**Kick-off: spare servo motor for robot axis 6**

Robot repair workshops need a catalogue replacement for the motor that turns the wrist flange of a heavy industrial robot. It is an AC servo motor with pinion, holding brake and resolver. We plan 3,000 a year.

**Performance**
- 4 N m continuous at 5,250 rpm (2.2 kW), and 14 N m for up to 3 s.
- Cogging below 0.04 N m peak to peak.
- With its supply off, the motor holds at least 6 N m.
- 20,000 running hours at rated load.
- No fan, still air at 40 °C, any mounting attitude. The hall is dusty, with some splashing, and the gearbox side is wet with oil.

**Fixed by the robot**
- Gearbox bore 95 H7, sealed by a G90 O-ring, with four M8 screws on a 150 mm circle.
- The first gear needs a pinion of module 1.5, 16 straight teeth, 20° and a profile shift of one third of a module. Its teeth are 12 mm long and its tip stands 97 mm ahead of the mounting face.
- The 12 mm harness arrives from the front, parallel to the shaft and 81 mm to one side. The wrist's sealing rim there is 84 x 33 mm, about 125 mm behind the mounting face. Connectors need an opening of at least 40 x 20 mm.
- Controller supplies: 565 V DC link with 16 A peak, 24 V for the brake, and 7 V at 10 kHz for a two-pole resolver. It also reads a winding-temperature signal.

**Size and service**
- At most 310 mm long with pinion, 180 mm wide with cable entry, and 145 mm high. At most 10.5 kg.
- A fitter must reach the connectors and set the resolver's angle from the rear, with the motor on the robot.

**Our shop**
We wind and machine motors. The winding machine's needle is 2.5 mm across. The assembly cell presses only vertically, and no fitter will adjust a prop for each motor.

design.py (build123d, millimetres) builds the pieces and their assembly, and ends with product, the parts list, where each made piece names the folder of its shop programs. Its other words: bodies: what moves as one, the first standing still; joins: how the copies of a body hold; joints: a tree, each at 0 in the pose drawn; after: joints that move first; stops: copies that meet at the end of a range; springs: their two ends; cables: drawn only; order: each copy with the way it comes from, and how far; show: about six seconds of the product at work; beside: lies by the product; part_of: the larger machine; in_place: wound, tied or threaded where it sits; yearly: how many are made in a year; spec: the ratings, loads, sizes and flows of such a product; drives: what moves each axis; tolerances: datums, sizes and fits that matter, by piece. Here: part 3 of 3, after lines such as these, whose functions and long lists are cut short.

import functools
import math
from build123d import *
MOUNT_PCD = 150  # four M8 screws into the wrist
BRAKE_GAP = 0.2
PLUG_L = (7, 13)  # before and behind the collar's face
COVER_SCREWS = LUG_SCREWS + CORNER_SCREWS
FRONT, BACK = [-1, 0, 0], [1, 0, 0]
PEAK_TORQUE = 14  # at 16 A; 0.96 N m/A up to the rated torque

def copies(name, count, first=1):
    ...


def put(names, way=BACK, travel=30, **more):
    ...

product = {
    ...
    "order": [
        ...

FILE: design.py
        {"group": "front end", "steps": [
            {"put": ["Front flange-1"]},
            put(["Front bearing outer ring-1", "Front bearing inner ring-1"]),
            put("Bearing retainer-1", BACK, 12), put(copies("Retainer screw", 4), BACK, 18),
            put("@rotor", BACK, 70), put("Bearing circlip-1", FRONT, 45), put("Shaft seal-1", FRONT, 40),
            # the shaft's rear end stands on the press's table, so that no force passes through the bearing
            put("Pinion key-1", [0, 1, 0], 8), put("Pinion-1", FRONT, 25), put("Pinion screw-1", FRONT, 68),
            put("Front O-ring-1", BACK, 165), put("@wound frame", BACK, 165),
            put(copies("Spring washer", 4), FRONT, 12), put(copies("Housing screw", 4), FRONT, 30),
            {"put": ["Hub key-1"], "path": [[0, 6, 0], [85, 0, 0]]}, put("Brake hub-1", BACK, 87), put("Hub circlip-1", BACK, 70),
        ]},
        # the brake is dowelled and screwed to the housing in the open; it shuts bearing and wave washer in
        {"put": ["Rear housing-1"]}, put("Rear O-ring-1", FRONT, 8), put("Wave washer-1", FRONT, 28), put("Bearing O-ring-1", FRONT, 20),
        put(["Rear bearing outer ring-1", "Rear bearing inner ring-1"], FRONT, 26), put("@brake", FRONT, 28), put(copies("Yoke screw", 3), BACK, 50),
        # the housing lies in the nest, and the floating bearing's inner ring stands on a tube anvil that rises through the web;
        # the stator's plugs go through the brake's channel; the brake is released with 24 V and the rotor turned until the hub's cone finds the disc;
        # then the ram, on the pinion's tip, presses the shaft home before the frame meets the housing, so that no press force passes through balls
        put("@front end", FRONT, 87),
        put(copies("Spring washer", 4, 5), BACK, 35), put([*copies("Housing screw", 3, 5), "Long housing screw-1"], BACK, 52),
        put("Lead bushing-1", BACK, 45),
        {"put": ["Resolver key-1"], "path": [[0, 4, 0], [30, 0, 0]]},
        put("Resolver rotor-1", BACK, 35), put("Resolver nut-1", BACK, 15), put("Resolver stator-1", BACK, 35),
        put(copies("Resolver clamp", 3), BACK, 20), put(copies("Clamp screw", 3), BACK, 25), put("Resolver cap-1", BACK, 20),
        put(copies("Plug bracket", 2), BACK, 20), put(copies("Bracket screw", 4), BACK, 25),
        *[{"put": plugs, "path": [[0, PLUG_L[0] + 0.5, 0], [30, 0, 0]]} for plugs in (["Brake plug-1", "Thermistor plug-1"], ["Power plug-1", "Signal plug-1"])],
        put("Harness clip-1", BACK, 20), put("Clip washer-1", BACK, 20), put("Clip screw-1", BACK, 28),
        put("Earth terminal-1", BACK, 20), put("Earth washer-1", BACK, 20), put("Earth screw-1", BACK, 25),
        put("@cover seal", BACK, 22), put("Rear cover-1", BACK, 22), put(copies("Cover screw", len(COVER_SCREWS)), BACK, 35),
        put("Pilot O-ring-1", FRONT, 95), put(["Rating label-1"], [0, 0, 1], 5), put("Warning label-1", [0.5, 0, 0.866], 8),
        put("Window gasket-1", [0, 0, 1], 10),
    ],
    "show": [
        {"move": {"brake": BRAKE_GAP}, "seconds": 0.5},
        {"move": {"rotor": 720}, "seconds": 2.5},
        {"move": {"rotor": -360}, "seconds": 2.5},
        {"move": {"brake": 0}, "seconds": 0.5},
    ],
    "spec": {
        "size": [280, 163, 130],
        "grams": 9100,
        "watts": 2198,
        "mates": [["Front flange-1", f"PCD {MOUNT_PCD}"]],
        "loads": [{"joint": "rotor", "newton_metres": PEAK_TORQUE}],
    },
}
